Subject: Practice machine for table tennis clubs

Hello,

Our coaches spend half their evenings hand-feeding balls. We want a ball launcher that stands on the end of the table, so one player can train alone. We expect to sell 3,000 a year in Japan.

It throws standard 40 mm, 2.7 g balls with topspin, backspin or no spin, over the 152.5 mm net and as far as the other end of a 2.74 m table. It should hold at least 100 balls and feed from 30 to 75 a minute. The launch angle is set by hand, from 5° down to 25° up. The shots should also wander from side to side over about 1.2 m at the far end, with narrower settings and a straight one.

The table has to stay usable. While working, the machine may take up 350 mm along the table, 300 mm across and 650 mm in height. Coaches carry it, so 3.5 kg at most, and the ball container must lift off without tools for storage.

It plugs into a 100 V outlet with two flat blades, 12.7 mm apart, and is rated 25 W. One switch on the machine must stop everything. The player changes settings from the other end with a remote, about 3 m away. Children use these halls, so access to the remote's battery must follow IEC 62368-1. Balls do jam; a jam must not crush a ball or break the machine.

A small plastics moulder will build it. Its moulds open straight, with straight side slides and nothing that unscrews. Assembly is by hand, with screwdrivers and simple jigs.

Please send us a proposal.

Kind regards

## Design

## What the shots ask for

At 10° up, the ball leaves about 230 mm above the table and 2.5 m from the far end. Without air drag it needs √(9.81 × 2.5² / (2 × 0.97 × 0.65)) ≈ 7 m/s to land there. Drag and spin need a good reserve above that.

At 60 % filling a ball takes 56 cm³, so 100 balls need 5.6 litres. Seventy-five balls a minute leaves 0.8 s for each.

## Main choices

| Question | Chosen | Rejected, and why |
|---|---|---|
| Launching | two driven wheels | One wheel against a fixed pad: the ball rolls along the pad, so it always spins |
| Ball container | on top | Behind the base: 310 + 220 = 530 mm long, against 350 |
| Bringing balls to the wheels | pushed along rails | Rolling alone: rails that fall 17.5° in the head rise 7.5° when it points 25° up |
| Pushing stroke | spring | Crank: at its 0.6 N m limit it puts 0.6 / 0.022 = 27 N on a jammed ball |
| Side swing | link from the feed motor | Own motor: a fourth motor with its driver and lead, for a load of 0.04 N m at the feed crank |

The order from the table up is base, swinging feeder, column with the launching head, and hopper.

## Wheels and spin

Ball speed is about the mean of the two rim speeds; their difference gives the spin. The wheels are Ø46 and 84 apart, which leaves 38 mm for a 40 mm ball. Silicone tyres 5 mm thick take the 1 mm squeeze on each side. At 6,500 rpm the rims run at π × 0.046 × 108 = 15.6 m/s, twice what the far end needs without drag.

Each wheel sits directly on a 6 W motor. At full speed one tyre alone stores 1.3 J, and a ball at 15 m/s takes 0.3 J from the pair, so a shot slows them little.

## One ball a stroke

A crank of 22 mm throw draws a fork back through a ball-bearing roller. A tension spring then pushes the fork forward 44 mm, more than one ball, with 5.7 N falling to 1 N. Above it, a separator disc holds the pile off the fork. It turns at half the crank's speed and has two gaps, so one ball drops per stroke.

In the head, a leaf spring stops the ball short of the wheels. The next stroke drives it home through the ball behind. The ball enters 9 mm from the tilt axis, so tilting shifts its way in by only 6 mm; feeding is still to be tried at both ends of the tilt. The price is that the first stroke only loads the head, and the last ball stays in it.

Load at the feed crank:

- Fork spring: 5.7 N × 22 mm = 0.125 N m
- Stirrer: 0.1 N m / 2 = 0.05 N m
- Swing: 0.1 N m × 15 / 41 = 0.037 N m

That makes 0.21 N m, against 0.35 N m rated. Three gear stages (4 × 4 × 3.75 = 60) bring 5,100 rpm down to 85. The rated torque asks 0.35 / 60 = 5.8 mN m of the motor before gear losses; it gives 9. At the 0.6 N m limit the last pinion carries 27 N on a 6 mm face, about 18 MPa.

## Swing from the same motor

A 15:41 pair turns a 10.3 mm crank, so 41 shots fall in 15 swings and spread over the sweep. With 14:42, exactly three would fall in each swing, and land in three places. The crank's link moves a pin that runs both in a slot of the body's arm and in a groove of a disc in the base. With groove and slot in line, the body stands still. With the groove across, it would swing ±15°, which is 1.4 m at the far end. A lever with four marks turns the disc and gives about 0, 7, 10 and 13°; at the last, the groove stands 17° short of across.

A friction clutch slips at 0.3 N m, or 0.3 / 0.0103 = 29 N at the pin in mid-swing, and more near the ends. The body turns on a Ø12 steel spindle in two plain bushes at 45 mm centres.

## Tilt that stays put

The head hangs on two shoulder screws. Disc springs press fibre washers with 130 N a side: 2 × 130 × 0.3 × 5.9 mm = 0.46 N m from the washers alone. The head, an estimated 0.3 kg at 70 mm, needs 0.2; closed guards and muzzle are still to be added to that. Pins in arc slots end the travel at −10° and +30°.

## Pieces

At 3,000 a year moulds pay for nearly all the plastic pieces, but press tools for the few sheet pieces don't.

| Pieces | Material | Process | What it asks of the shape |
|---|---|---|---|
| Base, deck, housings, column, ball guide, motor carrier | ABS | injection moulding | 2–3 mm walls, draft, straight slides |
| Bowl, hopper wall, clear cover, wheel guards | PC | injection moulding | even walls; balls stay visible |
| Pedestal, column foot, fork | PA6-GF30 | injection moulding | ribs, cored screw holes |
| Gears, feed and swing cranks, separator | acetal and PA6, alternating in the train | injection moulding | gates clear of the teeth |
| Tyres, key mat | silicone | rubber moulding | tyre cured on its PA6 hub |
| Chassis, bottom plate, arm, link | steel sheet | laser cutting | flat; bearing seats reamed |
| Spindle, shafts, swing hub | free-cutting steel | turning | steps and flats |
| Wheel arbors, coupling | brass | turning | bore and seat in one chucking |

Bought parts include three identical 12 V motors, bushes, the 623 roller bearing, disc springs, keypad, display, switch, feet and a 12 V, 5 A adapter.

## Leads across two moving joints

Three twin leads rise through grommets in the deck. The wheel leads have 181 and 152 mm free where full swing and tilt span 157 and 126. The feed motor's lead slides through a rounded liner in the feeder tray. Cable ties behind the holes take the pull.

## Assembly and service

1. Screw the pedestal to the base, drop in the selector, and close the deck.
2. Build the gear train on its chassis, add tray, spindle and link, lower it into the pedestal and clip it, then fit link cover and lever.
3. Add foot, fork, column and separator, then the two feeder cover halves from the sides.
4. Hang the head, pass the leads down, fit the display from the front and the control board from below, and close the bottom.
5. Seat the hopper on its keyed spigot. The stirring shaft floats 4.6 mm, so the hopper seats at any position of the coupling pin.

Each cover half comes off by one screw with the column in place, the left one first. Reaching a gear still means taking the column off.

## Check against the brief

| Target | Verdict |
|---|---|
| 3,000 a year | The processes suit it; assembly time and cost are still to be worked out |
| 100 balls | Met: about 130; wall and bowl hold some 8.8 litres, against 5.6 |
| 30 to 75 a minute | The drive reaches 85 strokes. Whether each brings a ball is to be tested, and so is 30, as the feed has no speed sensor |
| Spins, net and far end | To be tested with drag; 15.6 m/s at the rims against 7, or less if the dummy finger asks it |
| 5° down to 25° up | Met: −10° to +30° |
| 1.2 m side to side | Met: 13° each way at the widest mark gives 2 × 2.6 × tan 13° = 1.2 m, and the 15:41 pair spreads the shots over it |
| 350 × 300 × 650 mm | About 317 × 266 × 550 so far, with the hopper swinging; to be checked with clamp and muzzle. The adapter lies apart on its lead |
| 3.5 kg | 3.0 kg so far; to be weighed with clamp, muzzle and fuller guards |
| Hopper off without tools | Met: once empty, it lifts off its 13 mm spigot |
| 100 V, two blades | Met: 12.7 mm apart |
| 25 W | To be tested at the outlet. All motors at rated load would take 2.1 A × 12 V = 25 W, plus adapter loss. So the controller is to cap the 12 V current, with an adapter at least 85 % efficient, at 25 × 0.85 / 12 = 1.77 A; the wheels may then speed up more slowly |
| One switch | Met for the machine: it cuts the 12 V to all three motors, and the wheels coast to rest; the adapter stays live |
| Remote at 3 m | To be tested; the firmware is still to be written |
| Battery access | Drawer needs two movements at once; to be tested to the standard |
| Jams | Ball met on the push, 5.7 N at most, where the ITTF's hardness test presses with 50. The return stroke relies on the controller's current limit: to be tested |
| Simple moulds | No moulded threads; the moulder is to check each piece's pulls and slides |
| Hand assembly | Missed by the remote: its face is welded ultrasonically, and must get screws instead; snap hooks could open a second way to the battery |

Other weak spots:

- The machine is tall on narrow feet. Full, about 33 N × 72 / 550 = 4 N sideways at the rim tips it, so a safe stand is missed. A clamp on the base has to grip the table's end; its force is to be worked out, within the 3.5 kg.
- The guards cover only the outer half of each wheel, so a finger can reach the nip, and safety for children is missed. They must close round the wheels up to the ball's path, with a muzzle as long as the 350 mm allow; as a child's hand still fits where a ball does, the wheels' top speed must be one that leaves a dummy finger unmarked.
- If someone holds the body at the end of a swing, the selector may jump from its mark before the clutch slips. The lever needs a lock in place of its ball detent, or the link a spring that yields first.

The model that follows has no clamp, closed guards or muzzle yet. Next:

1. Draw clamp, guards and muzzle, and try them on a full machine, with a dummy finger at the tyres; release waits for all three.
2. Program the current cap and measure at the outlet; this holds up the first sale, not the moulds.
3. Draw the remote's screws, and the lever's lock or the link's spring, before the moulds of these pieces are ordered.

design.py (build123d, millimetres) builds the pieces and their assembly, and ends with product, the parts list, where each made piece names the folder of its shop programs. Its other words: bodies: what moves as one, the first standing still; joins: how the copies of a body hold; joints: a tree, each at 0 in the pose drawn; lifts_off: kept on by its weight, or free to be pulled out; stops: copies that meet at the end of a range; loops: pins that close a linkage; couples: gears, screws, belts and cables; followers: pushed along until they touch; springs: their two ends; cables: drawn only; order: each copy with the way it comes from, and how far; show: about six seconds of the product at work; along: threaded on before the wire is fixed; beside: lies by the product; pushed: stays until it is moved on; carries: the load of its use; yearly: how many are made in a year; spec: the ratings, loads, sizes and flows of such a product; drives: what moves each axis; tools: tool points with their payload. Part 1 of 4:

FILE: design.py
"""Tabletop two-wheel table tennis ball launcher. The shot goes along +x; the swing axis is the z axis."""
import functools
import math

from build123d import *


CUT = Mode.SUBTRACT


def polar(radius, angle, about=(0, 0)):
    return about[0] + radius * math.cos(math.radians(angle)), about[1] + radius * math.sin(math.radians(angle))


def bearing(a, b):
    """The direction from a to b, in degrees."""
    return math.degrees(math.atan2(b[1] - a[1], b[0] - a[0]))


def mirrored(*places):
    return [(x, side * y) for x, y in places for side in (1, -1)]


# ---- General
BALL = 40  # ITTF ball
WALL, BASE_WALL, THIN_SHEET, PLATE, ARM_THICK = 2, 2.5, 1.5, 3, 4
PILOT, CLEAR, BOSS = 2.3, 3.3, 7  # for 2.9 tapping screws
SMALL_PILOT, SMALL_CLEAR = 1.7, 2.5  # for 2.2 tapping screws
END_CHAMFER = 0.4
TIGHT, GEAR_TIGHT = 0.06, 0.14  # interference of plastic press fits
PIN_DRAFT, LAND = 0.6, 7  # core pins taper; in acetal and nylon a bore may be straight over a short land
COVE, BASE_COVE = WALL / 2, BASE_WALL / 2  # radii of the mouldings' inside corners
SHUT_OFF, GATE_POCKET = 3, 0.7  # draft where the halves of a mould shut on each other; room for a gate's scar

# ---- Base and deck; a plan is (rear, front, right, left)
Z_FLANGE, Z_SHELF, Z_BASE, Z_DECK = 18, 27, 95, 121
FLANGE, WEDGE_FOOT, WEDGE_TOP = (-96, 124, -92, 92), (-88, 119, -86.5, 86.5), (-25, 109, -85, 85)
DECK, DIAL_PAD, PAD_HIGH = (-15, 97, -80.5, 80.5), (48, 94, 20, 77.5), 1.5
FOOT_D, FOOT_HIGH, FEET = 34, 7, mirrored((105, 56), (-85, 58))
FRONT_POSTS, REAR_POSTS = mirrored((70, 72)), mirrored((-70, 76))
DECK_SCREWS = mirrored((87, 71), (-5, 71))
Z_DISPLAY, DISPLAY_FRAME, WINDOW, WINDOW_THICK, FRAME_HIGH = 60, (82, 44), (74, 36), 1.5, 2.6
DIGIT_PITCH, DIGIT_HIGH = 17, 18
DISPLAY_BOARD, DISPLAY_HOLES, X_DISPLAY, HANGER = (68, 30), 30, 100, 6
KEYPAD, KEYPAD_AT, KEYPAD_THICK, SWITCH_AT, ROCKER_HOLE = (85, 48), (50, 59), 0.8, (16, -1), (19.2, 12.9)
JACK_Y, JACK_Z, SOCKET_HOLE = 40, 52, 8.1
CONTROL_BOARD, CONTROL_AT, CONTROL_HOLES, Z_CONTROL = (96, 76), (33, -14), mirrored((43, 33), (-43, 33)), 66
BOARD_THICK = 1.6
Z_LENS, LENS_D = 105, 11
GROMMETS, GROMMET_HOLE, LEAD = [(30, -31), (45, -29), (-4, -28)], 9.5, 3.2
FEED_LEAD_WAY, LEAD_HOLE = (-6.5, -30), 11  # each hole on a lead's way passes its JST XH plug, 7.3 x 5.7

# ---- Swing bearing
SPINDLE_D, SPINDLE_FLAT, BUSH_D, BUSH_SEAT = 12, 5, 14, 5.2
Z_PEDESTAL, PEDESTAL_D, PEDESTAL_SCREWS = (75, 124), 20, [polar(19, a) for a in (-90, 0, 90)]
Z_SPINDLE, Z_CLIP = (70, 212), 72.4
Z_LINK_PIN, Z_LINK, Z_ARM, Z_CHASSIS = 113, 122, 126, 157
Z_HUB = Z_ARM + ARM_THICK
HUB_D, HUB_BOLTS, Z_SET_SCREW = 30, [polar(10.5, a) for a in (90, 210, 330)], 139
SEAT_PIN, SEAT_PIN_LONG = 3, 24  # through the spindle: it rests on the hub, and keys the chassis
Z_SEAT_PIN = Z_CHASSIS - PLATE + SEAT_PIN / 2

# ---- Gear train; (module, pinion, wheel), levels from the chassis' top
STAGE_1, STAGE_2, STAGE_3, STIR_STAGE, SWING_STAGE = (0.6, 12, 48), (0.8, 12, 48), (1, 12, 45), (1, 24, 48), (1, 15, 41)  # 41 shots in 15 swings spread over the sweep
SELECTOR_STAGE = (1, 38, 56)
SHIFT, BACKLASH = 0.3, 0.16  # profile shift of the small pinions; backlash in modules


def centres(stage):
    return stage[0] * (stage[1] + stage[2]) / 2


def ratio(stage):
    return stage[2] / stage[1]


STIRRER = (-61, 0)
CRANK = polar(centres(STIR_STAGE), 130, STIRRER)
SWING_CRANK = polar(centres(SWING_STAGE), 10, CRANK)
SECOND = polar(centres(STAGE_3), 235, CRANK)
FIRST = polar(centres(STAGE_2), 265, SECOND)
FEED_MOTOR, FEED_MOTOR_TURN = polar(centres(STAGE_1), -45, FIRST), 45
SEAT, HUB_END = 1.1, 1.7  # the shafts' shoulders run on the bush flanges; a hub that bears a gate's scar ends higher
SWING_LEVEL, STIR_LEVEL, LEVEL_3, LEVEL_2, LEVEL_1 = (SEAT, 6), (7, 12), (13, 19), (20, 25), (26, 30)
GEAR_PLATE, GEAR_PLATE_THICK, GEAR_PLATE_LEGS = 34, 2.5, [(-112, 49), (-112, -46), (-51, -32)]
SHAFT_D, SHAFT_FLAT, STUB_D, STUB_FLAT, STUB_END, GEAR_PIN, GEAR_HUB, SPACER = 8, 3, 5.95, 2.2, -2.5, 4, 12, 12
FEED_THROW, SWING_THROW, ROLLER_D = 22, 10.3, 10
CRANK_SEAT, CRANK_TOP, ROLLER_LEVEL = 56, 65, 74
# The swing crank is driven by friction alone: 130 N on its rim and on its washer slip at 0.3 N m, which is 30 N at the pin; the swing takes 0.1 N m
SWING_SHAFT_END, SWING_CRANK_HIGH, SWING_RANGE = -22.5, 8, (-13.3, 12.8)  # the range is that of the lever's last mark
CLUTCH_D, CLUTCH_THICK, CRANK_PIN, CRANK_PIN_LONG, LINK_EYE, LINK_EYE_LONG = 19, 2, 5, 22, 8, 12
DISC_HIGH = 0.575  # a disc spring as fitted; 0.8 when free
SWING_CRANK_TOP = SWING_SHAFT_END + SWING_CRANK_HIGH
SWING_FLAT_END = SWING_CRANK_TOP + 2 * CLUTCH_THICK + 2 * DISC_HIGH

# ---- Swing selector
SLOT_DISC, GROOVE_LONG = (18, 40), 37
LEVER = polar(centres(SELECTOR_STAGE), 12, SLOT_DISC)
LINK_LONG, LINK_PIN, LINK_SPAN, LINK_WAY = 75.75, 4, math.dist(SWING_CRANK, SLOT_DISC), bearing(SWING_CRANK, SLOT_DISC)
# The link's pin stands over the middle of the slot disc
SWING_CRANK_TURN = LINK_WAY + math.degrees(math.acos((LINK_SPAN**2 + SWING_THROW**2 - LINK_LONG**2) / (2 * LINK_SPAN * SWING_THROW)))
LEVER_WAY, LEVER_LONG, LEVER_HALF, MARKS = 114, 33, 3.4, (0, 35, 70, 108)
SELECTOR_LEVEL, SELECTOR_WEB, SELECTOR_STUB, LEVER_SHAFT = (13, 19), 2.5, 8, 10  # from the base's top
STEADY_D = 43  # rings under and on the slot disc keep it from rocking
LEVER_SEAT, SKIRT, LEVER_FLAT, LEVER_SHAFT_TOP, LEVER_TOP, LEVER_GATE = 28, 4, 3.6, 38, 44, 3
DETENT_R, DETENT_WAY, STOP_WAY, STOP_SWEEP, STOP_WIDE, DETENT_BALL, DETENT_HOLE = 12, 120, -82, 44, 3.2, 4, 2.4
DETENT_DIP = math.sqrt(DETENT_BALL**2 - DETENT_HOLE**2) / 2
LINK_COVER, LINK_COVER_TOPS, LINK_COVER_STEP, LINK_COVER_SCREWS = (-20, 47.8, 20, 78), (133, 135), 12, [(7, 71), (38, 71)]
LINK_COVER_SWEEP = 25  # radius of its rear left corner

# ---- Feeder housing
Z_TRAY, Z_SEAM, Z_STEP, Z_HUMP = 151, 164, 188, 256
FEEDER_TRAY, FEEDER = (-127.5, 18.5, -62.5, 62.5), (-126, 17, -61, 61)
HUMP_REAR, HUMP_HALF, HUMP_FRONT, HUMP_TOE, HUMP_COVE = -122.5, 59.5, -52.5, -38, 8
VENTS, VENT_PITCH, VENT_WIDE, VENT_X, VENT_Z = 10, 3.5, 1.5, -92, (199, 238)
SEAM_GAP, COVER_SCREW, TRAY_SLOT, TRAY_SLOT_FLOOR = 0.2, (-53, 155.5), (-66, -46, 153.2, 157.8), 61.2
FORK_WINDOW, GUTTER, TONGUE, TONGUE_WIDE, COVER_BOSS = (-13.5, 19.5, 218, 251), (-116, -68, -2, 3.5), (57.6, 59.85), 7, 50.5
FEEDER_SCREWS, CHASSIS = mirrored((-95, 52), (5, 52)), (-122, 14.5, -57.5, 57.5)
CRANK_GUARD, Z_GUARD, FEED_LEAD_HOLE, FEED_LEAD_NOTCH = (-82, -32, 11, 55), 134.5, (1, -26.5), (-64, -49)

# ---- Feed fork and column
Z_BALL, Z_FORK = 238, 230
FORK_NOSE, FORK_HEEL, FORK_HALF, FORK_HIGH, FORK_BAR = -21, -55, 12, 10, 4
FORK_FACE = CRANK[0] - FEED_THROW - ROLLER_D / 2
FORK_RAIL, KEEPER, KEEPER_BOSS, KEEPER_WASHER = -8.5, (-61, -15.3), 6, 12
Z_KEEPER = Z_FORK + FORK_HIGH + 0.3
SPRING_Y, SPRING_Z, SPRING_ENDS, HOOK_HOLE, HOOK_INSET = 13.6, 245.5, (FORK_FACE + 1.5, -23.8), 2, 3
FORK_HOOK, FOOT_HOOK = (SPRING_ENDS[0] - HOOK_INSET, SPRING_Z - Z_FORK), (SPRING_ENDS[1] + HOOK_INSET, SPRING_Z)
FORK_SPRING_D, FORK_SPRING_WIRE, FORK_SPRING_LONG = 9, 0.7, SPRING_ENDS[1] - SPRING_ENDS[0]
COLUMN, Z_COLUMN, COLUMN_ROOM, COLUMN_PANEL_FLOOR = (-33, 37, -34, 34), (212, 302), (-30.8, 34.8, -26.8, 26.8), 28.5
PANEL, PANEL_HIGH = (-23, 29, 222, 288), 3
PLATE_HOOKS, HOOK_WINDOW = [(-28, 228), (-28, 276), (32.5, 222), (32.5, 291)], (2.2, 4.6)
COLLAR_D, Z_COLLAR, SPIGOT_D, Z_SPIGOT, DUCT_D, Z_DUCT, Z_MOUTH = 56, 317, 50, 330, 43, 270, 272.5
POST_D, Z_POST = 26, 186
FOOT_SCREWS, Z_FOOT_SCREWS, FOOT_LEDGE, FOOT_RAIL_END = (-26.5, 4), 219, (24.4, 29), 20
RETAINER_EYE, RETAINER_WIRE, RETAINER_R, RETAINER_WAY, RETAINER_LONG = (-19, -22.6), 0.8, 2, 10.5, 43
DRUM_R, Z_DRUM, Z_DRUM_TOP, TURRET_D, Z_TURRET = 52, 289.5, 315, 40, 332
COVER_SCREWS, DRUM_SCREWS = [polar(DRUM_R - 2.7, a) for a in (-70, 70, 180)], mirrored((-27.5, 21))
DRUM_FLOAT = 0.6  # the round tray centres itself on the stirrer shaft before it is screwed down
SEPARATOR_R, SEPARATOR_HUB, Z_SEPARATOR = 46, 30, 296
TINE_R, TINE_WIDE, TINE_SWEEP, TINES = 24, 2.5, 105, ((110, 10), (70, 35))  # a tine is (way of its crest, degrees that it runs on)
COUPLING_D, Z_COUPLING, Z_SHAFT_END, Z_CROSS_PIN, COUPLING_SCREW = 16, (301, 323), 309, 313, 4

# ---- Hopper; bowl rows are (z, rear, front, half width, corner radius)
Z_RIM, Z_BOWL, RIM, RIM_R, RIM_BAND, HOPPER_X, HOPPER_TAPER = 550, 450, (310, 240), 97, 8, 2, 6
BOWL_ROWS = [(448, -133, 137, 99, 75), (436, -132.6, 134, 98.6, 75), (424, -132.2, 125, 98, 74), (412, -131.7, 107, 96.5, 72),
             (400, -131, 80, 93, 69), (390, -129.5, 52, 88, 66), (382, -126, 35, 80, 60), (375, -116, 30, 65, 52),
             (370.5, -94, 29.1, 47, 42), (366, -64, 28.6, 35, 34), (361, -40, 28.3, 30, 29.5), (353, -31.5, 28, 28.5, 28.2),
             (342, -28.4, 27.6, 27.8, 27.7), (Z_SPIGOT, -27.2, 27.2, 27.2, 27.2)]
BOWL_LIP, HOPPER_SCREWS = 11, [(HOPPER_X + x, y) for x, y in ((141.5, 0), (0, 105.5), (-141.5, 0), (0, -105.5))]
Z_BOWL_BOSS, Z_STIR_SHAFT, Z_ROD, ROD_D, ROD_LONG, FINGER_ENDS = (363, 378), (310, 397), 388, 5, 30, (4.5, 56.5)

# ---- Head; its own frame has x along the shot and its origin between the wheels
NIP, ELEVATION, TILT_RANGE = (86.5, 228.5), 6, (-10, 30)
PIVOT, ENTRY, STOP_PIN_R, STOP_PIN_WAY = (20, 247), (21, Z_BALL), 21, 96
WHEEL_D, WHEEL_WIDE, WHEEL_CENTRES, HUB_RIM = 46, 18, 84, 36
BARREL_D, BARREL_END, BARREL_COLLAR, MOTOR_FACE, GUARD_SEAT, GUARD_END = 42.6, -81, 45, -16.5, -14, 14
CAP_SCREWS, GUARD_SCREWS = [polar(17.9, a) for a in (90, 210, 330)], [polar(27, a) for a in (10, 90, 170)]
GUIDE_HALF, GUIDE_OUT, CHEEK_OUT, BRIDGE_SCREWS = 20.75, 23.75, 25.25, mirrored((-2, 12))
MOTOR_D, MOTOR_LONG, MOTOR_SHAFT, MOTOR_SHAFT_LONG, MOTOR_PILOT, MOTOR_HOLES = 27.7, 38, 2.3, 13, 10, [(-8, 0), (8, 0)]  # size 385 face
ARBOR_D, ARBOR_FLAT, ARBOR_COLLAR, ARBOR_ENDS = 6, 2.4, 10, (-11.5, 8.7)

# ---- Remote and supply
REMOTE, REMOTE_HIGH, REMOTE_WALL, REMOTE_R, REMOTE_AT, REMOTE_WAY = (86, 34), 9.5, 1.2, 3.5, (-140, -124), 141
KEY_D, KEYS = 8.5, mirrored((21, 7), (-3, 7), (-27, 7))
REMOTE_BOARD, REMOTE_BOARD_THICK, Z_REMOTE_BOARD, SWITCH_HIGH = (82.4, 30.4), 0.8, 6, 0.8
CELL_AT, CELL_D, CELL_THICK = (-24, 0), 20, 3.2  # CR2032
PLUG_AT, PLUG_WAY, PLUG_HIGH = (-262, -1), 27, 16
ADAPTER, ADAPTER_AT, ADAPTER_WAY = (100, 48, 30), (-138, 142), 44


# ---- Places
def wedge_side(k, z):
    """Where side k of the wedge's plan lies at height z."""
    return WEDGE_FOOT[k] + (WEDGE_TOP[k] - WEDGE_FOOT[k]) * (z - Z_SHELF) / (Z_BASE - Z_SHELF)


def wedge_lean(k):
    return abs(wedge_side(k, 1) - wedge_side(k, 0))


FRONT = Plane((wedge_side(1, Z_DISPLAY), 0, Z_DISPLAY), x_dir=(0, 1, 0), z_dir=(1, 0, wedge_lean(1)))
LEFT = Plane((KEYPAD_AT[0], wedge_side(3, KEYPAD_AT[1]), KEYPAD_AT[1]), x_dir=(-1, 0, 0), z_dir=(0, 1, wedge_lean(3)))
SLOPE = Plane((wedge_side(0, JACK_Z), JACK_Y, JACK_Z), x_dir=(0, 1, 0), z_dir=(-1, 0, wedge_lean(0)))
ALONG_X = Plane.YZ  # x, y, z of this plane are the machine's y, z, x
ALONG_Y = Plane.XZ  # x, y, z of this plane are the machine's x, z, -y
HEAD = Pos(NIP[0], 0, NIP[1]) * Rot(0, -ELEVATION, 0)
AXLES = HEAD * Rot(-90, 0, 0)  # z along the wheel axles, y downward
WHEELS = [AXLES * Pos(0, -WHEEL_CENTRES / 2) * Rot(0, 0, 180), AXLES * Pos(0, WHEEL_CENTRES / 2)]
HEAD_PIVOT, HEAD_ENTRY = (polar(math.dist(NIP, p), bearing(NIP, p) - ELEVATION) for p in (PIVOT, ENTRY))
HEAD_STOP_PIN = polar(STOP_PIN_R, STOP_PIN_WAY - ELEVATION, HEAD_PIVOT)


# ---- Sketches and features that the pieces share
def inset(box, by):
    return box[0] + by, box[1] - by, box[2] + by, box[3] - by


def centred(wide, high, at=(0, 0)):
    return at[0] - wide / 2, at[0] + wide / 2, at[1] - high / 2, at[1] + high / 2


def plan(box, z, r=0.0, on=Plane.XY):
    with BuildSketch(on.offset(z)) as sketch:
        with Locations(((box[0] + box[1]) / 2, (box[2] + box[3]) / 2)):
            if r > 0:
                RectangleRounded(box[1] - box[0], box[3] - box[2], r)
            else:
                Rectangle(box[1] - box[0], box[3] - box[2])
    return sketch.sketch


def shape(points, z=0.0, on=Plane.XY, r=0.0):
    with BuildSketch(on.offset(z)) as sketch:
        with BuildLine():
            Polyline(*points, close=True)
        make_face()
        if r:
            fillet(sketch.vertices(), r)
    return sketch.sketch


def block(box, z0, z1, r=0.0, draft=1.0, mode=Mode.ADD, on=Plane.XY):
    """A drafted extrusion: it has the size of box at z0 and narrows toward z1."""
    less = abs(z1 - z0) * math.tan(math.radians(draft))
    if draft:
        loft([plan(box, z0, r, on), plan(inset(box, less), z1, max(r - less, r / 4), on)], ruled=True, mode=mode)
    else:
        extrude(plan(box, z0, r, on), abs(z1 - z0), dir=on.z_dir * math.copysign(1, z1 - z0), mode=mode)


def hollow(box, z0, z1, r=0.0, draft=1.0, cove=COVE, on=Plane.XY):
    """A drafted pocket from its mouth at z0 to its floor at z1, which is rounded into its walls."""
    with BuildPart() as room:
        block(box, z0, z1, r, draft, on=on)
        fillet(room.edges().group_by(Axis(on.origin, on.z_dir))[-1 if z1 > z0 else 0], cove)
    add(room.part, mode=CUT)


def rim(z, box):
    """The edges at the height z that lie within a plan."""
    return [e for e in edges().filter_by_position(Axis.Z, z - 0.01, z + 0.01)
            if (b := e.bounding_box()).size.Z < 0.01 and box[0] < b.min.X and b.max.X < box[1] and box[2] < b.min.Y and b.max.Y < box[3]]


def pegs(places, d, z0, z1, draft=0.6, mode=Mode.ADD, on=Plane.XY):
    """Drafted bosses, or cored holes: d across at z0, narrowing toward z1."""
    radii = d / 2, d / 2 - abs(z1 - z0) * math.tan(math.radians(draft))
    with Locations(*[on.location * Pos(x, y, (z0 + z1) / 2) for x, y in places]):
        if draft:
            Cone(*radii[:: 1 if z1 > z0 else -1], abs(z1 - z0), mode=mode)
        else:
            Cylinder(d / 2, abs(z1 - z0), mode=mode)


def holes(places, d, z0, z1, draft=0.0, on=Plane.XY):
    pegs(places, d, z0, z1, draft, CUT, on)


def pilots(places, mouth, end, d=PILOT, on=Plane.XY):
    holes(places, d, mouth, end, PIN_DRAFT, on)


AXIS = [(0, 0)]


def spun(profile, mode=Mode.ADD, arc=360):
    """A revolve of (radius, z) points about the z axis."""
    revolve(shape(profile, on=Plane.XZ), Axis.Z, arc, mode=mode)


def d_section(d, flat, z, turn=0):
    """A circle with a flat toward +x."""
    with BuildSketch(Plane.XY.offset(z).rotated((0, 0, turn))) as sketch:
        Circle(d / 2)
        with Locations((flat + d / 2, 0)):
            Rectangle(d, d, mode=CUT)
    return sketch.sketch


def d_bore(d, flat, z0, z1, turn=0):
    extrude(d_section(d, flat, z0, turn), z1 - z0, mode=CUT)


def d_taper(d, flat, small, large, turn=0, mode=CUT):
    """A drafted D: it has its size at the height small, and grows toward large."""
    more = abs(large - small) * math.tan(math.radians(PIN_DRAFT))
    loft([d_section(d, flat, small, turn), d_section(d + 2 * more, flat + more, large, turn)], ruled=True, mode=mode)


def mill_flat(flat, z0, z1):
    block((flat, flat + 10, -10, 10), z0, z1, draft=0, mode=CUT)


HOOK_THICK, HOOK_BARB, HOOK_NOSE = 1.1, 0.5, 2


def snap_hook(edge, y, root, catch, wide):
    """An arm down from the height root, whose barb catches under an edge at x = edge and the height catch; its 45 degree back lets go to a pull."""
    side, sections = math.copysign(1, edge), []
    for out, z in (0, root), (0, catch), (HOOK_BARB, catch - HOOK_BARB), (0, catch - HOOK_NOSE):
        less = (root - z) * math.tan(math.radians(PIN_DRAFT))
        sections.append(plan((*sorted((edge + side * (less - HOOK_THICK), edge + side * out)), y - wide / 2 + less, y + wide / 2 - less), z))
    loft(sections, ruled=True)


def arc_slot(radius, wide, start, sweep, z, about=(0, 0), on=Plane.XY):
    with BuildSketch(on.offset(z)) as sketch:
        with BuildLine(mode=Mode.PRIVATE):
            path = CenterArc(about, radius, start, sweep)
        SlotArc(path, wide)
    return sketch.sketch


def bent_strip(start, heading, legs, bends, radius, thick, on):
    """The edge of a strip: straight legs with bends of an inner radius between them, from a point on its middle line."""
    with BuildSketch(on) as sketch:
        with BuildLine():
            here = PolarLine(start, legs[0], heading) @ 1
            for bend, leg in zip(bends, legs[1:]):
                here = JernArc(here, polar(1, heading), radius + thick / 2, bend) @ 1
                heading += bend
                here = PolarLine(here, leg, heading) @ 1
        trace(line_width=thick)
    return sketch.sketch


def teeth(stage, wheel, z, phase=0.0):
    """Involute outline of a stage's pinion or wheel, 20 degrees, with a tooth at the angle phase."""
    module, count = stage[0], stage[2 if wheel else 1]
    shift = (-SHIFT if wheel else SHIFT) * (stage[1] < 17)
    pitch, pressure = module * count / 2, math.radians(20)
    base, tip, root = pitch * math.cos(pressure), pitch + module * (1 + shift), pitch - module * (1.25 - shift)

    def half(radius):
        angle = math.acos(min(base / radius, 1))
        thick = module * (math.pi / 2 + 2 * shift * math.tan(pressure) - BACKLASH / 2)
        return math.degrees(thick / pitch / 2 + math.tan(pressure) - pressure - math.tan(angle) + angle)

    start = max(base, root)
    radii, edges = (start, 0.58 * start + 0.42 * tip, tip), []
    for k in range(count):
        at = phase + 360 * k / count
        up, down = ([polar(r, at + side * half(r)) for r in radii] for side in (-1, 1))
        gap = polar(root, at + half(start)), polar(root, at + 360 / count - half(start))
        edges += [Edge.make_three_point_arc(*up), Edge.make_line(up[2], down[2]), Edge.make_three_point_arc(*down), Edge.make_line(*gap)]
        if start > root:
            edges += [Edge.make_line(down[0], gap[0]), Edge.make_line(polar(root, at - half(start)), up[0])]
    return Pos(0, 0, z) * Face(Wire(edges))


def gear(stage, wheel, level, phase=0.0):
    extrude(teeth(stage, wheel, level[0], phase), level[1] - level[0], dir=(0, 0, 1))


def meshing(angle, count, other, way):
    """The angle of a tooth of the gear that lies toward way from one with a tooth at angle."""
    return way + 180 + 180 / other - (angle - way) * count / other


CRANK_TURN = STIRRER_TURN = 180  # timing: both shafts are fitted with their flats to the rear, so a window stands over the duct when the fork is back
SECOND_TURN = meshing(CRANK_TURN, STAGE_3[2], STAGE_3[1], bearing(CRANK, SECOND))
FIRST_TURN = meshing(SECOND_TURN, STAGE_2[2], STAGE_2[1], bearing(SECOND, FIRST))
PINION_TURN = meshing(FIRST_TURN, STAGE_1[2], STAGE_1[1], bearing(FIRST, FEED_MOTOR))


# ================================================================ Base
DISPLAY_OPENING, TAIL_DROP = centred(DISPLAY_BOARD[0] + 2, DISPLAY_BOARD[1] + 2, (0, Z_DISPLAY)), 19
TAIL_SLOT = (16, 6.2)  # passes the keypad's JST XH plug, 14.8 x 5.7
SWITCH_MIDDLE = LEFT.from_local_coords(SWITCH_AT)
PANEL_OPENINGS = centred(*ROCKER_HOLE, (SWITCH_MIDDLE.X, SWITCH_MIDDLE.Z)), centred(*TAIL_SLOT, (KEYPAD_AT[0], KEYPAD_AT[1] - TAIL_DROP))
BOARD_POSTS = [(CONTROL_AT[0] + x, CONTROL_AT[1] + y) for x, y in CONTROL_HOLES]


def wedge(wall, z0, z1):
    """The wedge between two heights, less a wall on its sides."""
    plans = [tuple(wedge_side(k, z) + wall * math.hypot(1, wedge_lean(k)) * (-1 if k % 2 else 1) for k in range(4)) for z in (z0, z1)]
    with BuildPart() as body:
        loft([plan(plans[0], z0), plan(plans[1], z1)], ruled=True)
        if wall in (0, BASE_WALL):
            fillet([e for e in body.edges() if e.center().Z > z0 + 1], BASE_COVE if wall else 2.5)
    return body.part


@functools.cache
def make_base(drilled=True):
    ceiling, shelf = Z_BASE - BASE_WALL, Z_SHELF - BASE_WALL
    level = Z_BASE + SELECTOR_LEVEL[0]
    detent = [polar(DETENT_R, DETENT_WAY, LEVER)]
    with BuildPart() as base:
        block(FLANGE, Z_FLANGE, Z_SHELF, 3)
        fillet(base.edges().group_by(Axis.Z)[-1], 1.2)
        add(wedge(0, Z_SHELF - 1, Z_BASE))
        fillet(rim(Z_SHELF, inset(WEDGE_FOOT, -1)), BASE_COVE)
        block(centred(*DISPLAY_FRAME), -1, FRAME_HIGH, 2, 12, on=FRONT)
        block(centred(KEYPAD[0] + 7, KEYPAD[1] + 7), -1, 1.5, 2.5, 5, on=LEFT)  # keypad frame
        block(centred(KEYPAD[0] + 0.6, KEYPAD[1] + 0.6), 0, 2, 0, -5, CUT, LEFT)
        hollow(inset(FLANGE, BASE_WALL), Z_FLANGE, shelf, 1.5, cove=BASE_COVE)
        add(wedge(BASE_WALL, shelf, ceiling), mode=CUT)
        # Display opening, and the two hangers of its board
        block(centred(WINDOW[0] + 0.3, WINDOW[1] + 0.3), FRAME_HIGH - WINDOW_THICK, FRAME_HIGH + 1, 0, -10, CUT, FRONT)
        for y in (-DISPLAY_HOLES, DISPLAY_HOLES):
            block((X_DISPLAY - HANGER, X_DISPLAY + 0.2, y - 3.2, y + 3.2), Z_DISPLAY - 5, ceiling + 1, 0, -0.6)
        block(DISPLAY_OPENING, X_DISPLAY, FLANGE[1], 1, -0.6, CUT, ALONG_X)
        holes([(-DISPLAY_HOLES, Z_DISPLAY), (DISPLAY_HOLES, Z_DISPLAY)], PILOT, X_DISPLAY - HANGER - 1.4, X_DISPLAY + 1, on=ALONG_X)
        # Switch hole and the slot for the keypad's tail
        for opening in PANEL_OPENINGS:
            block(opening, -WEDGE_TOP[3] + 4, -FLANGE[3], 0, 0, CUT, ALONG_Y)
        # Posts of the bottom plate, the front ones cored from under the deck
        pegs(FRONT_POSTS, 9, Z_FLANGE + THIN_SHEET, ceiling + 1, -1.5)
        holes(FRONT_POSTS, 9, Z_BASE, Z_FLANGE + 16, 1.5)
        pilots(FRONT_POSTS, Z_FLANGE + THIN_SHEET, Z_FLANGE + 13.5)
        for place in REAR_POSTS:
            with BuildPart(mode=Mode.PRIVATE) as post:
                pegs([place], BOSS, Z_FLANGE + THIN_SHEET, 55, -0.6)
                add(wedge(1, Z_FLANGE, ceiling), mode=Mode.INTERSECT)
            add(post.part)
        pilots(REAR_POSTS, Z_FLANGE + THIN_SHEET, Z_FLANGE + 21)
        # Posts from which the control board hangs, sockets down
        pegs(BOARD_POSTS, BOSS - 0.6, Z_CONTROL, ceiling + 1, -0.6)
        pilots(BOARD_POSTS, Z_CONTROL, ceiling - 1)
        # Seat of the pedestal, with ribs
        pegs(AXIS, PEDESTAL_D + 5, Z_BASE - 10, ceiling + 1, -1)
        pegs(PEDESTAL_SCREWS, BOSS, Z_BASE - 10, ceiling + 1, -1)
        block((11, 106.9, -0.7, 0.7), Z_BASE - 9, ceiling + 1, 0, -1)
        for side in (1, -1):
            block((-0.7, 0.7, *sorted((11 * side, 83 * side))), Z_BASE - 9, ceiling + 1, 0, -1)
        holes(AXIS, PEDESTAL_D + 0.2, Z_BASE + 1, Z_BASE - 11, -0.5)
        holes(PEDESTAL_SCREWS, PILOT, Z_BASE - 11, Z_BASE + 1)
        # Pivots, stop and detent of the selector, and the deck's register
        pegs([SLOT_DISC], STEADY_D, level - 0.1, Z_BASE, -0.6)
        holes([SLOT_DISC], STEADY_D - 3, level, Z_BASE, 0.6)
        pegs([SLOT_DISC, LEVER], SELECTOR_STUB + 4.4, level - 0.1, Z_BASE - 1, -0.6)
        holes([SLOT_DISC, LEVER], SELECTOR_STUB + 0.2, ceiling - 1, level)
        pegs(detent, 8, level - 0.6, Z_BASE - 1, -0.6)
        holes(detent, DETENT_BALL + 0.3, Z_BASE, level)
        loft([arc_slot(DETENT_R, STOP_WIDE + more, STOP_WAY, STOP_SWEEP, z, LEVER) for more, z in ((0.5, Z_BASE - 1), (0, level + SELECTOR_WEB))], ruled=True)
        room = inset(DECK, BASE_WALL + 0.15)
        for rib in (room[0], room[0] + 1.6, -62, -40), (room[1] - 1.6, room[1], -60, -30), (50, 62, room[2], room[2] + 1.6), (50, 62, room[3] - 1.6, room[3]):
            block(rib, Z_BASE, Z_BASE + 2, 0, 3)
        holes(DECK_SCREWS, CLEAR, ceiling - 1, Z_BASE + 1)
        holes(LINK_COVER_SCREWS, 9, ceiling - 1, Z_BASE + 1)
        holes([FEED_LEAD_WAY], LEAD_HOLE, ceiling - 1, Z_BASE + 1)
        block((22, 84, -38, -20), ceiling - 1, Z_BASE + 1, 6, 0, CUT)  # way for the leads
        if drilled:
            holes(AXIS, SOCKET_HOLE, -BASE_WALL - 1, 1, on=SLOPE)  # 5.5 x 2.1 socket, M8 x 1
    return base.part


BOTTOM_PLATE, BOTTOM_PLATE_R = inset(FLANGE, BASE_WALL + 0.5), 3
CLINCH_HOLE, PLATE_CLEAR = 8.7, 3.6
AIR_SLOTS, AIR_SLOT = [(-50, 14 * k) for k in range(-3, 4)], (40, 4)


def make_bottom_plate():
    with BuildPart() as plate:
        extrude(plan(BOTTOM_PLATE, 0, BOTTOM_PLATE_R), THIN_SHEET)
        for places, d in (FEET, CLINCH_HOLE), (FRONT_POSTS + REAR_POSTS, PLATE_CLEAR):
            holes(places, d, 0, THIN_SHEET)
        with BuildSketch():
            with Locations(*AIR_SLOTS):
                SlotOverall(*AIR_SLOT)
        extrude(amount=THIN_SHEET, mode=CUT)
    return plate.part


@functools.cache
def make_deck():
    ceiling, pad = Z_DECK - BASE_WALL, Z_DECK + PAD_HIGH
    with BuildPart() as deck:
        block(DECK, Z_BASE, Z_DECK, 2.5)
        fillet(deck.edges().group_by(Axis.Z)[-1], 1.5)
        block(DIAL_PAD, Z_DECK, pad, 2, 10)
        with BuildSketch(ALONG_X.offset(DECK[1] - 1.5)):  # the lens's mount
            with Locations((0, Z_LENS)):
                Circle(7.5)
                Rectangle(15, Z_LENS - Z_BASE, align=(Align.CENTER, Align.MAX))
        extrude(amount=3)
        hollow(inset(DECK, BASE_WALL), Z_BASE, ceiling, 1.8, cove=BASE_COVE)
        holes([(0, Z_LENS)], LENS_D, DECK[1] - 5, DECK[1] + 2, on=ALONG_X)
        pegs(DECK_SCREWS, BOSS, Z_BASE, ceiling + 1, -0.6)
        pilots(DECK_SCREWS, Z_BASE, ceiling - 1)
        holes(AXIS, PEDESTAL_D + 0.6, ceiling - 1, pad)
        holes([SLOT_DISC], 2 * SWING_THROW + 9, ceiling - 1, pad)
        holes([LEVER], LEVER_SHAFT + 0.3, ceiling - 1, pad + 1)
        holes(GROMMETS, GROMMET_HOLE, ceiling - 1, pad)
        holes(LINK_COVER_SCREWS, CLEAR, ceiling - 1, pad)
        with BuildSketch(Plane.XY.offset(pad)):  # the dial's ticks
            with Locations(*[Pos(*polar(13.6, LEVER_WAY + 180 - mark, LEVER)) * Rot(0, 0, LEVER_WAY - mark) for mark in MARKS]):
                Rectangle(3, 1.2)
        extrude(amount=-0.4, mode=CUT)
    return deck.part


def make_lens():
    """Its flange lies on z = 0."""
    with BuildPart() as lens:
        with BuildSketch(Plane.XZ):
            with BuildLine():
                Polyline((6.2, 0.8), (6.2, 0), (LENS_D / 2 + 0.1, 0), (LENS_D / 2 + 0.1, -2.8), (LENS_D / 2 - 0.3, -4.2),
                         (4.1, -4.2), (4, 0.4), (0, 0.4), (0, 3.4))
                RadiusArc((0, 3.4), (6.2, 0.8), 8.7)
            make_face()
        revolve(axis=Axis.Z)
    return lens.part


def make_window():
    with BuildPart() as window:
        extrude(plan(centred(*WINDOW), 0, 1), WINDOW_THICK)
    return window.part


def make_board(size, thick, places=(), r=2):
    with BuildPart() as board:
        extrude(plan(centred(*size), 0, r), thick)
        if places:
            holes(places, 3.2, 0, thick)
    return board.part


def make_control_board():
    return make_board(CONTROL_BOARD, BOARD_THICK, CONTROL_HOLES)


def make_display_board():
    return make_board(DISPLAY_BOARD, BOARD_THICK, [(-DISPLAY_HOLES, 0), (DISPLAY_HOLES, 0)])


def make_pedestal():
    (low, high), r, bore = Z_PEDESTAL, PEDESTAL_D / 2, BUSH_D / 2
    with BuildPart() as pedestal:
        spun([(bore, low), (r - 0.4, low), (r, Z_BASE), (r + 1.6, Z_BASE), (r + 1.5, Z_BASE + PLATE), (r + 0.1, Z_BASE + PLATE), (r - 0.2, high), (bore, high),
              (bore - 0.05, high - BUSH_SEAT), (bore - 0.8, high - BUSH_SEAT), (bore - 0.4, low + BUSH_SEAT), (bore - 0.05, low + BUSH_SEAT)])
        with BuildSketch(Plane.XY.offset(Z_BASE)):
            for x, y in PEDESTAL_SCREWS:
                with Locations((x * 0.8, y * 0.8)):
                    SlotOverall(16, 8.5, rotation=bearing((0, 0), (x, y)))
            Circle(8, mode=CUT)
        extrude(amount=PLATE)
        holes(PEDESTAL_SCREWS, CLEAR, Z_BASE, Z_BASE + PLATE)
    return pedestal.part


# ================================================================ Swing selector; z = 0 is the base's top
def selector_wheel(wheel, phase):
    low, high = SELECTOR_LEVEL
    gear(SELECTOR_STAGE, wheel, SELECTOR_LEVEL, phase)
    holes(AXIS, SELECTOR_STAGE[2 if wheel else 1] - 7, high, low + SELECTOR_WEB, 2)
    spun([(0, 2), (SELECTOR_STUB / 2 - 0.5, 2), (SELECTOR_STUB / 2 - 0.08, 2.5), (SELECTOR_STUB / 2 + 0.02, low), (0, low)])


@functools.cache
def make_lever_gear():
    low, top = SELECTOR_LEVEL[0], Z_DECK - BASE_WALL - Z_BASE - 0.1
    with BuildPart() as wheel:
        selector_wheel(False, 0)
        pegs(AXIS, 12.6, top, low + 1, -1)
        pegs(AXIS, LEVER_SHAFT, top, LEVER_SEAT, 0)
        d_taper(LEVER_SHAFT - 0.3, LEVER_FLAT, LEVER_SHAFT_TOP, LEVER_SEAT, LEVER_WAY, Mode.ADD)
        holes(AXIS, 4.6, 2, top - 0.5, 0.6)
        pilots(AXIS, LEVER_SHAFT_TOP, top + 2)
        extrude(arc_slot(DETENT_R, STOP_WIDE + 0.3, STOP_WAY, STOP_SWEEP + MARKS[-1], low), SELECTOR_WEB, mode=CUT)
        holes([polar(DETENT_R, DETENT_WAY + mark) for mark in MARKS], DETENT_HOLE, low, low + SELECTOR_WEB)
    return wheel.part


@functools.cache
def make_slot_disc():
    """Its groove runs along x."""
    floor, top = SELECTOR_LEVEL[0] + SELECTOR_WEB, Z_DECK - BASE_WALL - Z_BASE - 0.3
    with BuildPart() as disc:
        selector_wheel(True, meshing(0, SELECTOR_STAGE[1], SELECTOR_STAGE[2], bearing(LEVER, SLOT_DISC)) - LINK_WAY)
        spun([(STEADY_D / 2 - 1.4, floor), (STEADY_D / 2 + 0.6, floor), (STEADY_D / 2 + 0.5, top), (STEADY_D / 2 - 1.3, top)])
        block(centred(GROOVE_LONG + 5, LINK_PIN + 4.6), floor, top, 2, 0.6)
        block(centred(GROOVE_LONG, LINK_PIN + 0.12), floor, top, 1, -0.5, CUT)
        holes(AXIS, 4, 2, SELECTOR_LEVEL[0], 0.6)
    return disc.part


def make_lever():
    """The handle points along +x."""
    skirt = LEVER_SEAT + SKIRT
    with BuildPart() as lever:
        spun([(0, LEVER_SEAT), (11.5, LEVER_SEAT), (11.4, skirt - 1), (10.4, skirt), (7.6, skirt), (7.4, LEVER_TOP - 0.8), (6.6, LEVER_TOP), (0, LEVER_TOP)])
        block((3, LEVER_LONG, -LEVER_HALF, LEVER_HALF), skirt, LEVER_TOP - 0.3, 2.5, 2)
        block((8, 11.8, -LEVER_HALF - 0.2, LEVER_HALF + 0.2), LEVER_SEAT, skirt, 0, 0)
        block((-10.2, -5, -1.1, 1.1), skirt - 1, LEVER_TOP - 3, 0.8, 2)  # pointer
        block((6.2, LEVER_LONG - 2, -1.6, 1.6), LEVER_SEAT, LEVER_TOP - 2.5, 1, 1, CUT)
        spun([(7.4, LEVER_SEAT), (9.6, LEVER_SEAT), (9.5, skirt - 2), (7.5, skirt - 2)], CUT)
        d_taper(LEVER_SHAFT - 0.2, LEVER_FLAT + 0.05, LEVER_SHAFT_TOP, LEVER_SEAT)
        holes([(-LEVER_GATE, 0)], 3.2, LEVER_SHAFT_TOP, LEVER_SHAFT_TOP + GATE_POCKET, 5)  # pocket for the scar of the gear's gate
        holes(AXIS, CLEAR, LEVER_SHAFT_TOP, LEVER_TOP)
        holes(AXIS, 7.6, LEVER_TOP, LEVER_SHAFT_TOP + BASE_WALL, 2)
    return lever.part


LINK_WAY_IN = (LINK_COVER[0] - 5, LINK_COVER[1] - 6, LINK_COVER[2] - 5, LINK_COVER[3] - 14)


def link_cover_plan(z, less):
    """The low part's outline at z, less so much."""
    by = less + (z - Z_DECK) * math.tan(math.radians(1))
    rear, front, right, left = inset(LINK_COVER, by)
    with BuildSketch(Plane.XY.offset(z)) as sketch:
        Polygon((rear, right), (front, right), (front, left), (rear, left), align=None)
        corners = sketch.vertices().sort_by_distance((rear, left, 0))
        fillet(corners[1:], 3 - by)
        fillet(sketch.vertices().sort_by_distance((rear, left, 0))[0], LINK_COVER_SWEEP - by)
    return sketch.sketch


def make_link_cover():
    """Open at the rear for the link, and toward the post for the arm."""
    rear, front, right, left = LINK_COVER
    low, high = LINK_COVER_TOPS
    with BuildPart() as cover:
        loft([link_cover_plan(Z_DECK, 0), link_cover_plan(low, 0)], ruled=True)
        block((LINK_COVER_STEP, front - 0.2, right + 0.2, left - 0.2), low, high, 2.8)
        fillet(cover.edges().group_by(Axis.Z)[-1], 1)
        loft([link_cover_plan(Z_DECK, 1.8), link_cover_plan(low - WALL, 1.8)], ruled=True, mode=CUT)
        block(inset((LINK_COVER_STEP, front - 0.2, right + 0.2, left - 0.2), 1.8), low - WALL, high - WALL, 1, mode=CUT)
        block(LINK_WAY_IN, Z_DECK, low - WALL, 0, 3, CUT)
        pegs(LINK_COVER_SCREWS[:1], BOSS, Z_DECK, low - 1, -1)
        pegs(LINK_COVER_SCREWS[1:], BOSS, Z_DECK, high - 1, -1)
        pilots(LINK_COVER_SCREWS, Z_DECK, low - WALL)
    return cover.part


# ================================================================ Swing post and linkage
SPINDLE_RUN, SPINDLE_CHAMFER, CLIP_GROOVE, SPINDLE_FLAT_FROM, SPINDLE_TAP = 11.95, 0.6, (9, 1.15), Z_HUB + 2, 12
JOURNAL_D, Z_JOURNAL = 11.85, Z_ARM + 2  # runs in the bushes, whose bores close as they are pressed into the pedestal


def make_spindle():
    """Its flat faces +x, and its seat pin lies along y."""
    (low, high), r, journal, c = Z_SPINDLE, SPINDLE_RUN / 2, JOURNAL_D / 2, SPINDLE_CHAMFER
    with BuildPart() as spindle:
        spun([(0, low), (journal - c, low), (journal, low + c), (journal, Z_CLIP), (CLIP_GROOVE[0] / 2, Z_CLIP), (CLIP_GROOVE[0] / 2, Z_CLIP + CLIP_GROOVE[1]),
              (journal, Z_CLIP + CLIP_GROOVE[1]), (journal, Z_JOURNAL), (r, Z_JOURNAL), (r, high - c), (r - c, high), (0, high)])  # groove for DIN 6799 9
        mill_flat(SPINDLE_FLAT, SPINDLE_FLAT_FROM, high)
        tapped(4, high, -SPINDLE_TAP)
        holes([(0, Z_SEAT_PIN)], SEAT_PIN - 0.02, -r, r, on=ALONG_Y)
    return spindle.part


TAP_DRILL, TAP_RUN = {2.5: 2.05, 3: 2.5, 4: 3.3, 5: 4.2}, 2.5


def tapped(d, z, deep):
    """A blind thread on the axis, from z over deep, with the tap drill's hole beyond it."""
    way, core = math.copysign(1, deep), TAP_DRILL[d] / 2
    end = z + deep + way * TAP_RUN
    spun([(0, z), (d / 2, z), (d / 2, z + deep), (core, z + deep), (core, end), (0, end + way * core * math.tan(math.radians(31)))], CUT)


HUB_LONG, HUB_CLEAR, HUB_CHAMFER = Z_CHASSIS - PLATE - Z_HUB, 3.4, 0.5


def make_swing_hub():
    r, bore, c, mouth = HUB_D / 2, SPINDLE_D / 2, HUB_CHAMFER, END_CHAMFER
    with BuildPart() as hub:
        spun([(bore + mouth, 0), (r - c, 0), (r, c), (r, HUB_LONG - c), (r - c, HUB_LONG), (bore + mouth, HUB_LONG), (bore, HUB_LONG - mouth), (bore, mouth)])
        holes(HUB_BOLTS, HUB_CLEAR, 0, HUB_LONG)
        holes([(0, Z_SET_SCREW - Z_HUB)], 5, 0, r, on=ALONG_Y)  # M5
    return hub.part


ARM_SLOT = [polar(travel, LINK_WAY, SLOT_DISC) for travel in (-SWING_THROW, SWING_THROW + 1.6)]
LINK_BUSH = 6
ARM_SLOT_WIDE, ARM_END_R, SPINDLE_HOLE = LINK_BUSH + 0.15, 6, SPINDLE_D + 0.2


def belt_outline(circles, z=0.0):
    """The taut outline round circles (centre, radius), given anticlockwise."""
    ways = [bearing(a, b) - math.degrees(math.acos((r - s) / math.dist(a, b))) for (a, r), (b, s) in zip(circles, circles[1:] + circles[:1])]
    with BuildSketch(Plane.XY.offset(z)) as sketch:
        with BuildLine():
            for k, (centre, r) in enumerate(circles):
                following, s = circles[(k + 1) % len(circles)]
                CenterArc(centre, r, ways[k - 1], (ways[k] - ways[k - 1]) % 360)
                Line(polar(r, ways[k], centre), polar(s, ways[k], following))
        make_face()
    return sketch.sketch


def make_swing_arm():
    with BuildPart() as arm:
        extrude(belt_outline([((0, 0), HUB_D / 2), (ARM_SLOT[1], ARM_END_R), (ARM_SLOT[0], ARM_END_R)]), ARM_THICK)
        with BuildSketch():
            Circle(SPINDLE_HOLE / 2)
            with Locations((Vector(ARM_SLOT[0]) + Vector(ARM_SLOT[1])) / 2):
                SlotCenterToCenter(math.dist(*ARM_SLOT), ARM_SLOT_WIDE, rotation=LINK_WAY)
        extrude(amount=ARM_THICK, mode=CUT)
        holes(HUB_BOLTS, 3, 0, ARM_THICK)  # M3
    return arm.part


def make_swing_link():
    with BuildPart() as link:
        extrude(belt_outline([((0, 0), 7), ((LINK_LONG, 0), 5.5)]), PLATE)
        holes(AXIS, LINK_EYE, 0, PLATE)
        holes([(LINK_LONG, 0)], LINK_PIN - 0.02, 0, PLATE)
    return link.part


# ================================================================ Gearbox; z = 0 is the chassis' top
CHASSIS_R, SMALL_BUSH, LEAD_LINER, DRIVER_HOLE = 4, 8, LEAD_HOLE + 2.6, 6.5
CHASSIS_WINDOWS = (-99.5, -66, -46, -22), (-42, -22, -44, 44), (-14, 5, 21, 45)
FEED_MOTOR_SCREWS = [polar(x, FEED_MOTOR_TURN, FEED_MOTOR) for x, _ in MOTOR_HOLES]  # a driver reaches them from below, through tray and chassis
GEAR_PLATE_PLAN, BEARING_LONG = (-118, -44, -52, 55), 7
GEAR_PLATE_BOSSES = (CRANK, LEVEL_3[1] + 0.4, CRANK_SEAT - 0.4), (STIRRER, STIR_LEVEL[1] + 0.4, GEAR_PLATE + 8.5), (SWING_CRANK, LEVEL_3[1] + 8, GEAR_PLATE + 3.5)


def make_chassis():
    with BuildPart() as chassis:
        extrude(plan(CHASSIS, -PLATE, CHASSIS_R), PLATE)
        for places, d in ((AXIS, SPINDLE_HOLE), (HUB_BOLTS, PLATE_CLEAR), ([CRANK, STIRRER, SWING_CRANK], SMALL_BUSH),
                          ([FIRST, SECOND], GEAR_PIN - 0.02), (GEAR_PLATE_LEGS + FEEDER_SCREWS, 3), ([FEED_LEAD_HOLE], LEAD_LINER + 0.8)):
            holes(places, d, -PLATE, 0)
        block(centred(SEAT_PIN_LONG + 0.8, SEAT_PIN + 0.1), -PLATE, 0, 0.4, 0, CUT)
        for window in CHASSIS_WINDOWS:
            block(window, -PLATE, 0, CHASSIS_R, 0, CUT)
        for place in mirrored((COVER_SCREW[0], CHASSIS[3])):
            block(centred(TONGUE_WIDE + 3, 2 * (CHASSIS[3] - COVER_BOSS + 1), place), -PLATE, 0, 2, 0, CUT)
    return chassis.part

def make_gear_plate():
    under, top = GEAR_PLATE, GEAR_PLATE + GEAR_PLATE_THICK
    rail, keeper = Z_FORK - Z_CHASSIS, Z_KEEPER - Z_CHASSIS
    with BuildPart() as plate:
        block(GEAR_PLATE_PLAN, under, top, 6, 0)
        pegs(GEAR_PLATE_LEGS, 9.4, 0, under, -1)
        for place, low, high in GEAR_PLATE_BOSSES:
            pegs([place], GEAR_HUB, low, under, -0.6)
            pegs([place], GEAR_HUB + 0.2, high, top, -0.6)
        block((-117, -45, -15.7, -14.3), top + 6, top, 0.5, -1)
        block((-117, -45, 14.3, 15.7), top + 6, top, 0.5, -1)
        for z in under, top:
            fillet([e for e in rim(z, inset(GEAR_PLATE_PLAN, 0.3)) if z == top or e.is_closed], COVE / 2)
        for place, low, high in GEAR_PLATE_BOSSES:
            holes([place], SHAFT_D + 0.15, high - BEARING_LONG, high)
            holes([place], SHAFT_D + 0.4, high - BEARING_LONG, low, -0.5)
        # The fork's rail, and the post of the washer that holds the fork down on it
        block((-66, -56.5, FORK_RAIL - 1.35, FORK_RAIL + 1.35), rail + 7.3, top, 0, -0.5)
        fillet(plate.edges().group_by(Axis.Z)[-1].filter_by(Axis.X), COVE)
        block((KEEPER[0] - 1, KEEPER[0] + 1, KEEPER[1], FORK_RAIL), rail - 0.4, top, 0, -0.5)
        pegs([KEEPER], KEEPER_BOSS, keeper, top, -0.5)
        holes(GEAR_PLATE_LEGS, 6.2, GEAR_PLATE_THICK, top, -0.6)
        holes(GEAR_PLATE_LEGS, CLEAR, 0, GEAR_PLATE_THICK)
        holes([FIRST, SECOND], GEAR_PIN + 0.15, under, top)
        holes([FEED_MOTOR], MOTOR_PILOT + 0.1, under, top)
        holes(FEED_MOTOR_SCREWS, 2.8, under, top)
        pilots([KEEPER], keeper, keeper - 11)
        holes([KEEPER], 3.6, under, keeper - 13, PIN_DRAFT)
        block(centred(LEAD + 0.2, 9.4, (FEED_LEAD_NOTCH[0], GEAR_PLATE_PLAN[2])), under, top, LEAD / 2, 0, CUT)
    return plate.part


def idler(wheel_stage, wheel_level, pinion_stage, pinion_level):
    """A wheel with its pinion under it, free on a pin."""
    land = pinion_level[0] - 0.5, wheel_level[0]
    with BuildPart() as pair:
        gear(wheel_stage, True, wheel_level)
        gear(pinion_stage, False, land)
        holes(AXIS, wheel_stage[0] * (wheel_stage[2] - 3) - 4, wheel_level[1], wheel_level[0] + WALL, 2)
        pegs(AXIS, 7.4, GEAR_PLATE - 0.4, wheel_level[0] + 1, -0.6)
        pegs(AXIS, 7.2, SPACER + 0.1, land[0], -1)
        holes(AXIS, GEAR_PIN + 0.15, *land)
        holes(AXIS, GEAR_PIN + 0.15, land[0], SPACER, -PIN_DRAFT)
        holes(AXIS, GEAR_PIN + 0.15, land[1], GEAR_PLATE, -PIN_DRAFT)
    return pair.part


@functools.cache
def make_first_gear():
    return idler(STAGE_1, LEVEL_1, STAGE_2, LEVEL_2)


@functools.cache
def make_second_gear():
    return idler(STAGE_2, LEVEL_2, STAGE_3, LEVEL_3)


def shaft_bore(z0, z1):
    """Tight over a land at the bottom; above it the taper leads the shaft in."""
    d_bore(SHAFT_D - GEAR_TIGHT, SHAFT_FLAT - GEAR_TIGHT / 2, z0, z0 + LAND)
    d_taper(SHAFT_D - GEAR_TIGHT, SHAFT_FLAT - GEAR_TIGHT / 2, z0 + LAND, z1)


@functools.cache
def make_crank_gear():
    """The last wheel of the reduction, with the pinions of stirrer and swing under it."""
    with BuildPart() as cluster:
        gear(STAGE_3, True, LEVEL_3)
        gear(STIR_STAGE, False, (STIR_LEVEL[0] - 0.5, LEVEL_3[0]))
        gear(SWING_STAGE, False, (HUB_END, STIR_LEVEL[0] - 0.5))
        floor = LEVEL_3[0] + WALL
        spun([(6, LEVEL_3[1]), (6.1, floor), (6.2, STIR_LEVEL[0] + 1.5), (8.4, STIR_LEVEL[0] + 1.5), (8.5, floor), (18.6, floor), (18.7, LEVEL_3[1])], CUT)
        shaft_bore(HUB_END, LEVEL_3[1])
    return cluster.part


def driven_wheel(stage, level, phase):
    with BuildPart() as wheel:
        gear(stage, True, level, phase)
        holes(AXIS, stage[2] - 7.5, level[1], level[0] + WALL, 2)
        pegs(AXIS, GEAR_HUB, STIR_LEVEL[1], level[0] + 1, -0.6)
        if level[0] > HUB_END:
            pegs(AXIS, GEAR_HUB, HUB_END, level[0], -0.6)
        shaft_bore(min(level[0], HUB_END), STIR_LEVEL[1])
    return wheel.part


@functools.cache
def make_stirrer_gear():
    return driven_wheel(STIR_STAGE, STIR_LEVEL, meshing(CRANK_TURN, STIR_STAGE[1], STIR_STAGE[2], bearing(CRANK, STIRRER)) - STIRRER_TURN)


@functools.cache
def make_swing_gear():
    return driven_wheel(SWING_STAGE, SWING_LEVEL, meshing(CRANK_TURN, SWING_STAGE[1], SWING_STAGE[2], bearing(CRANK, SWING_CRANK)) - SWING_CRANK_TURN)


SHAFT_TAP = 7


def stepped_shaft(low, high, seat_top):
    """Ø8 with a Ø6 journal below, and a flat for its gear."""
    r, s, c = SHAFT_D / 2, STUB_D / 2, END_CHAMFER
    spun([(0, low), (s - c, low), (s, low + c), (s, SEAT), (r - c, SEAT), (r, SEAT + c), (r, high - c), (r - c, high), (0, high)])
    mill_flat(SHAFT_FLAT, SEAT, seat_top)


def make_crank_shaft():
    with BuildPart() as shaft:
        stepped_shaft(STUB_END, CRANK_TOP, LEVEL_3[1])
        mill_flat(SHAFT_FLAT, CRANK_SEAT, CRANK_TOP)
        tapped(3, CRANK_TOP, -SHAFT_TAP)
    return shaft.part


def make_stirrer_shaft():
    with BuildPart() as shaft:
        stepped_shaft(STUB_END, Z_SHAFT_END - Z_CHASSIS, STIR_LEVEL[1])
        mill_flat(SHAFT_FLAT, Z_SEPARATOR - Z_CHASSIS, Z_SHAFT_END - Z_CHASSIS)
    return shaft.part


SWING_SHAFT_TOP = GEAR_PLATE + 4


def make_swing_shaft():
    with BuildPart() as shaft:
        stepped_shaft(SWING_SHAFT_END, SWING_SHAFT_TOP, STIR_LEVEL[1])
        for side in (1, -1):  # two flats key the clutch washers
            block(centred(4, 10, (side * (STUB_FLAT + 2), 0)), SWING_SHAFT_END, SWING_FLAT_END, draft=0, mode=CUT)
        tapped(3, SWING_SHAFT_END, SHAFT_TAP)
    return shaft.part


def make_feed_crank():
    roller = [(FEED_THROW, 0)]
    with BuildPart() as crank:
        extrude(belt_outline([((0, 0), 6.5), (roller[0], 4.5)], CRANK_TOP), PLATE)
        pegs(AXIS, 12.6, CRANK_SEAT + 0.2, CRANK_TOP, -1)
        block((5, FEED_THROW - 2, -1, 1), CRANK_TOP, CRANK_TOP - 5, 0, 1)
        pegs(roller, BOSS, CRANK_TOP - 5, CRANK_TOP, -1)
        pegs(roller, BOSS, ROLLER_LEVEL - 1.5, CRANK_TOP + PLATE, -1)
        pegs(roller, 4.8, ROLLER_LEVEL - 1.5, ROLLER_LEVEL, 0)  # bears on the inner ring only
        d_bore(SHAFT_D + 0.05, SHAFT_FLAT + 0.03, CRANK_TOP - LAND, CRANK_TOP)
        holes(AXIS, SHAFT_D + 0.1, CRANK_TOP - LAND, CRANK_SEAT, -10)
        holes(AXIS, CLEAR, CRANK_TOP, CRANK_TOP + PLATE)
        pilots(roller, ROLLER_LEVEL, CRANK_TOP - 5)
    return crank.part


def make_swing_crank():
    """A cup, free on its shaft; the clutch washer bears on its rim."""
    low, high, r, pin = SWING_SHAFT_END, SWING_CRANK_TOP, CLUTCH_D / 2, [(SWING_THROW, 0)]
    floor, bosses = low + BASE_WALL, high - 0.3
    with BuildPart() as crank:
        spun([(0, low), (r + 0.1, low), (r, high), (r - 2, high), (r - 2.1, floor), (5.1, floor), (5, bosses), (0, bosses)])
        pegs(pin, CRANK_PIN + 4.6, low, bosses, 1)
        for places, d in (AXIS, STUB_D + 0.1), (pin, CRANK_PIN - GEAR_TIGHT):
            holes(places, d, bosses - LAND, high)
            holes(places, d + 0.8, low, bosses - LAND, 30)
    return crank.part


def make_clutch_washer():
    with BuildPart() as washer:
        with BuildSketch():
            Circle(CLUTCH_D / 2)
            with BuildSketch(mode=CUT):
                Circle(STUB_D / 2 + 0.1)
                Rectangle(2 * STUB_FLAT + 0.15, CLUTCH_D, mode=Mode.INTERSECT)
        extrude(amount=CLUTCH_THICK)
    return washer.part


# ================================================================ Feeder housing and fork
Z_LIP, Z_GUTTER, COVER_LIFT = Z_SEAM - 2, Z_HUMP - WALL - 3, 11.5
COVER_GATE, COVER_GATE_WIDE = 30, 8
RIM_NOTCHES = [centred(2 * WALL, COVER_GATE_WIDE + 2, place) for place in mirrored((FEEDER_TRAY[0], COVER_GATE))]
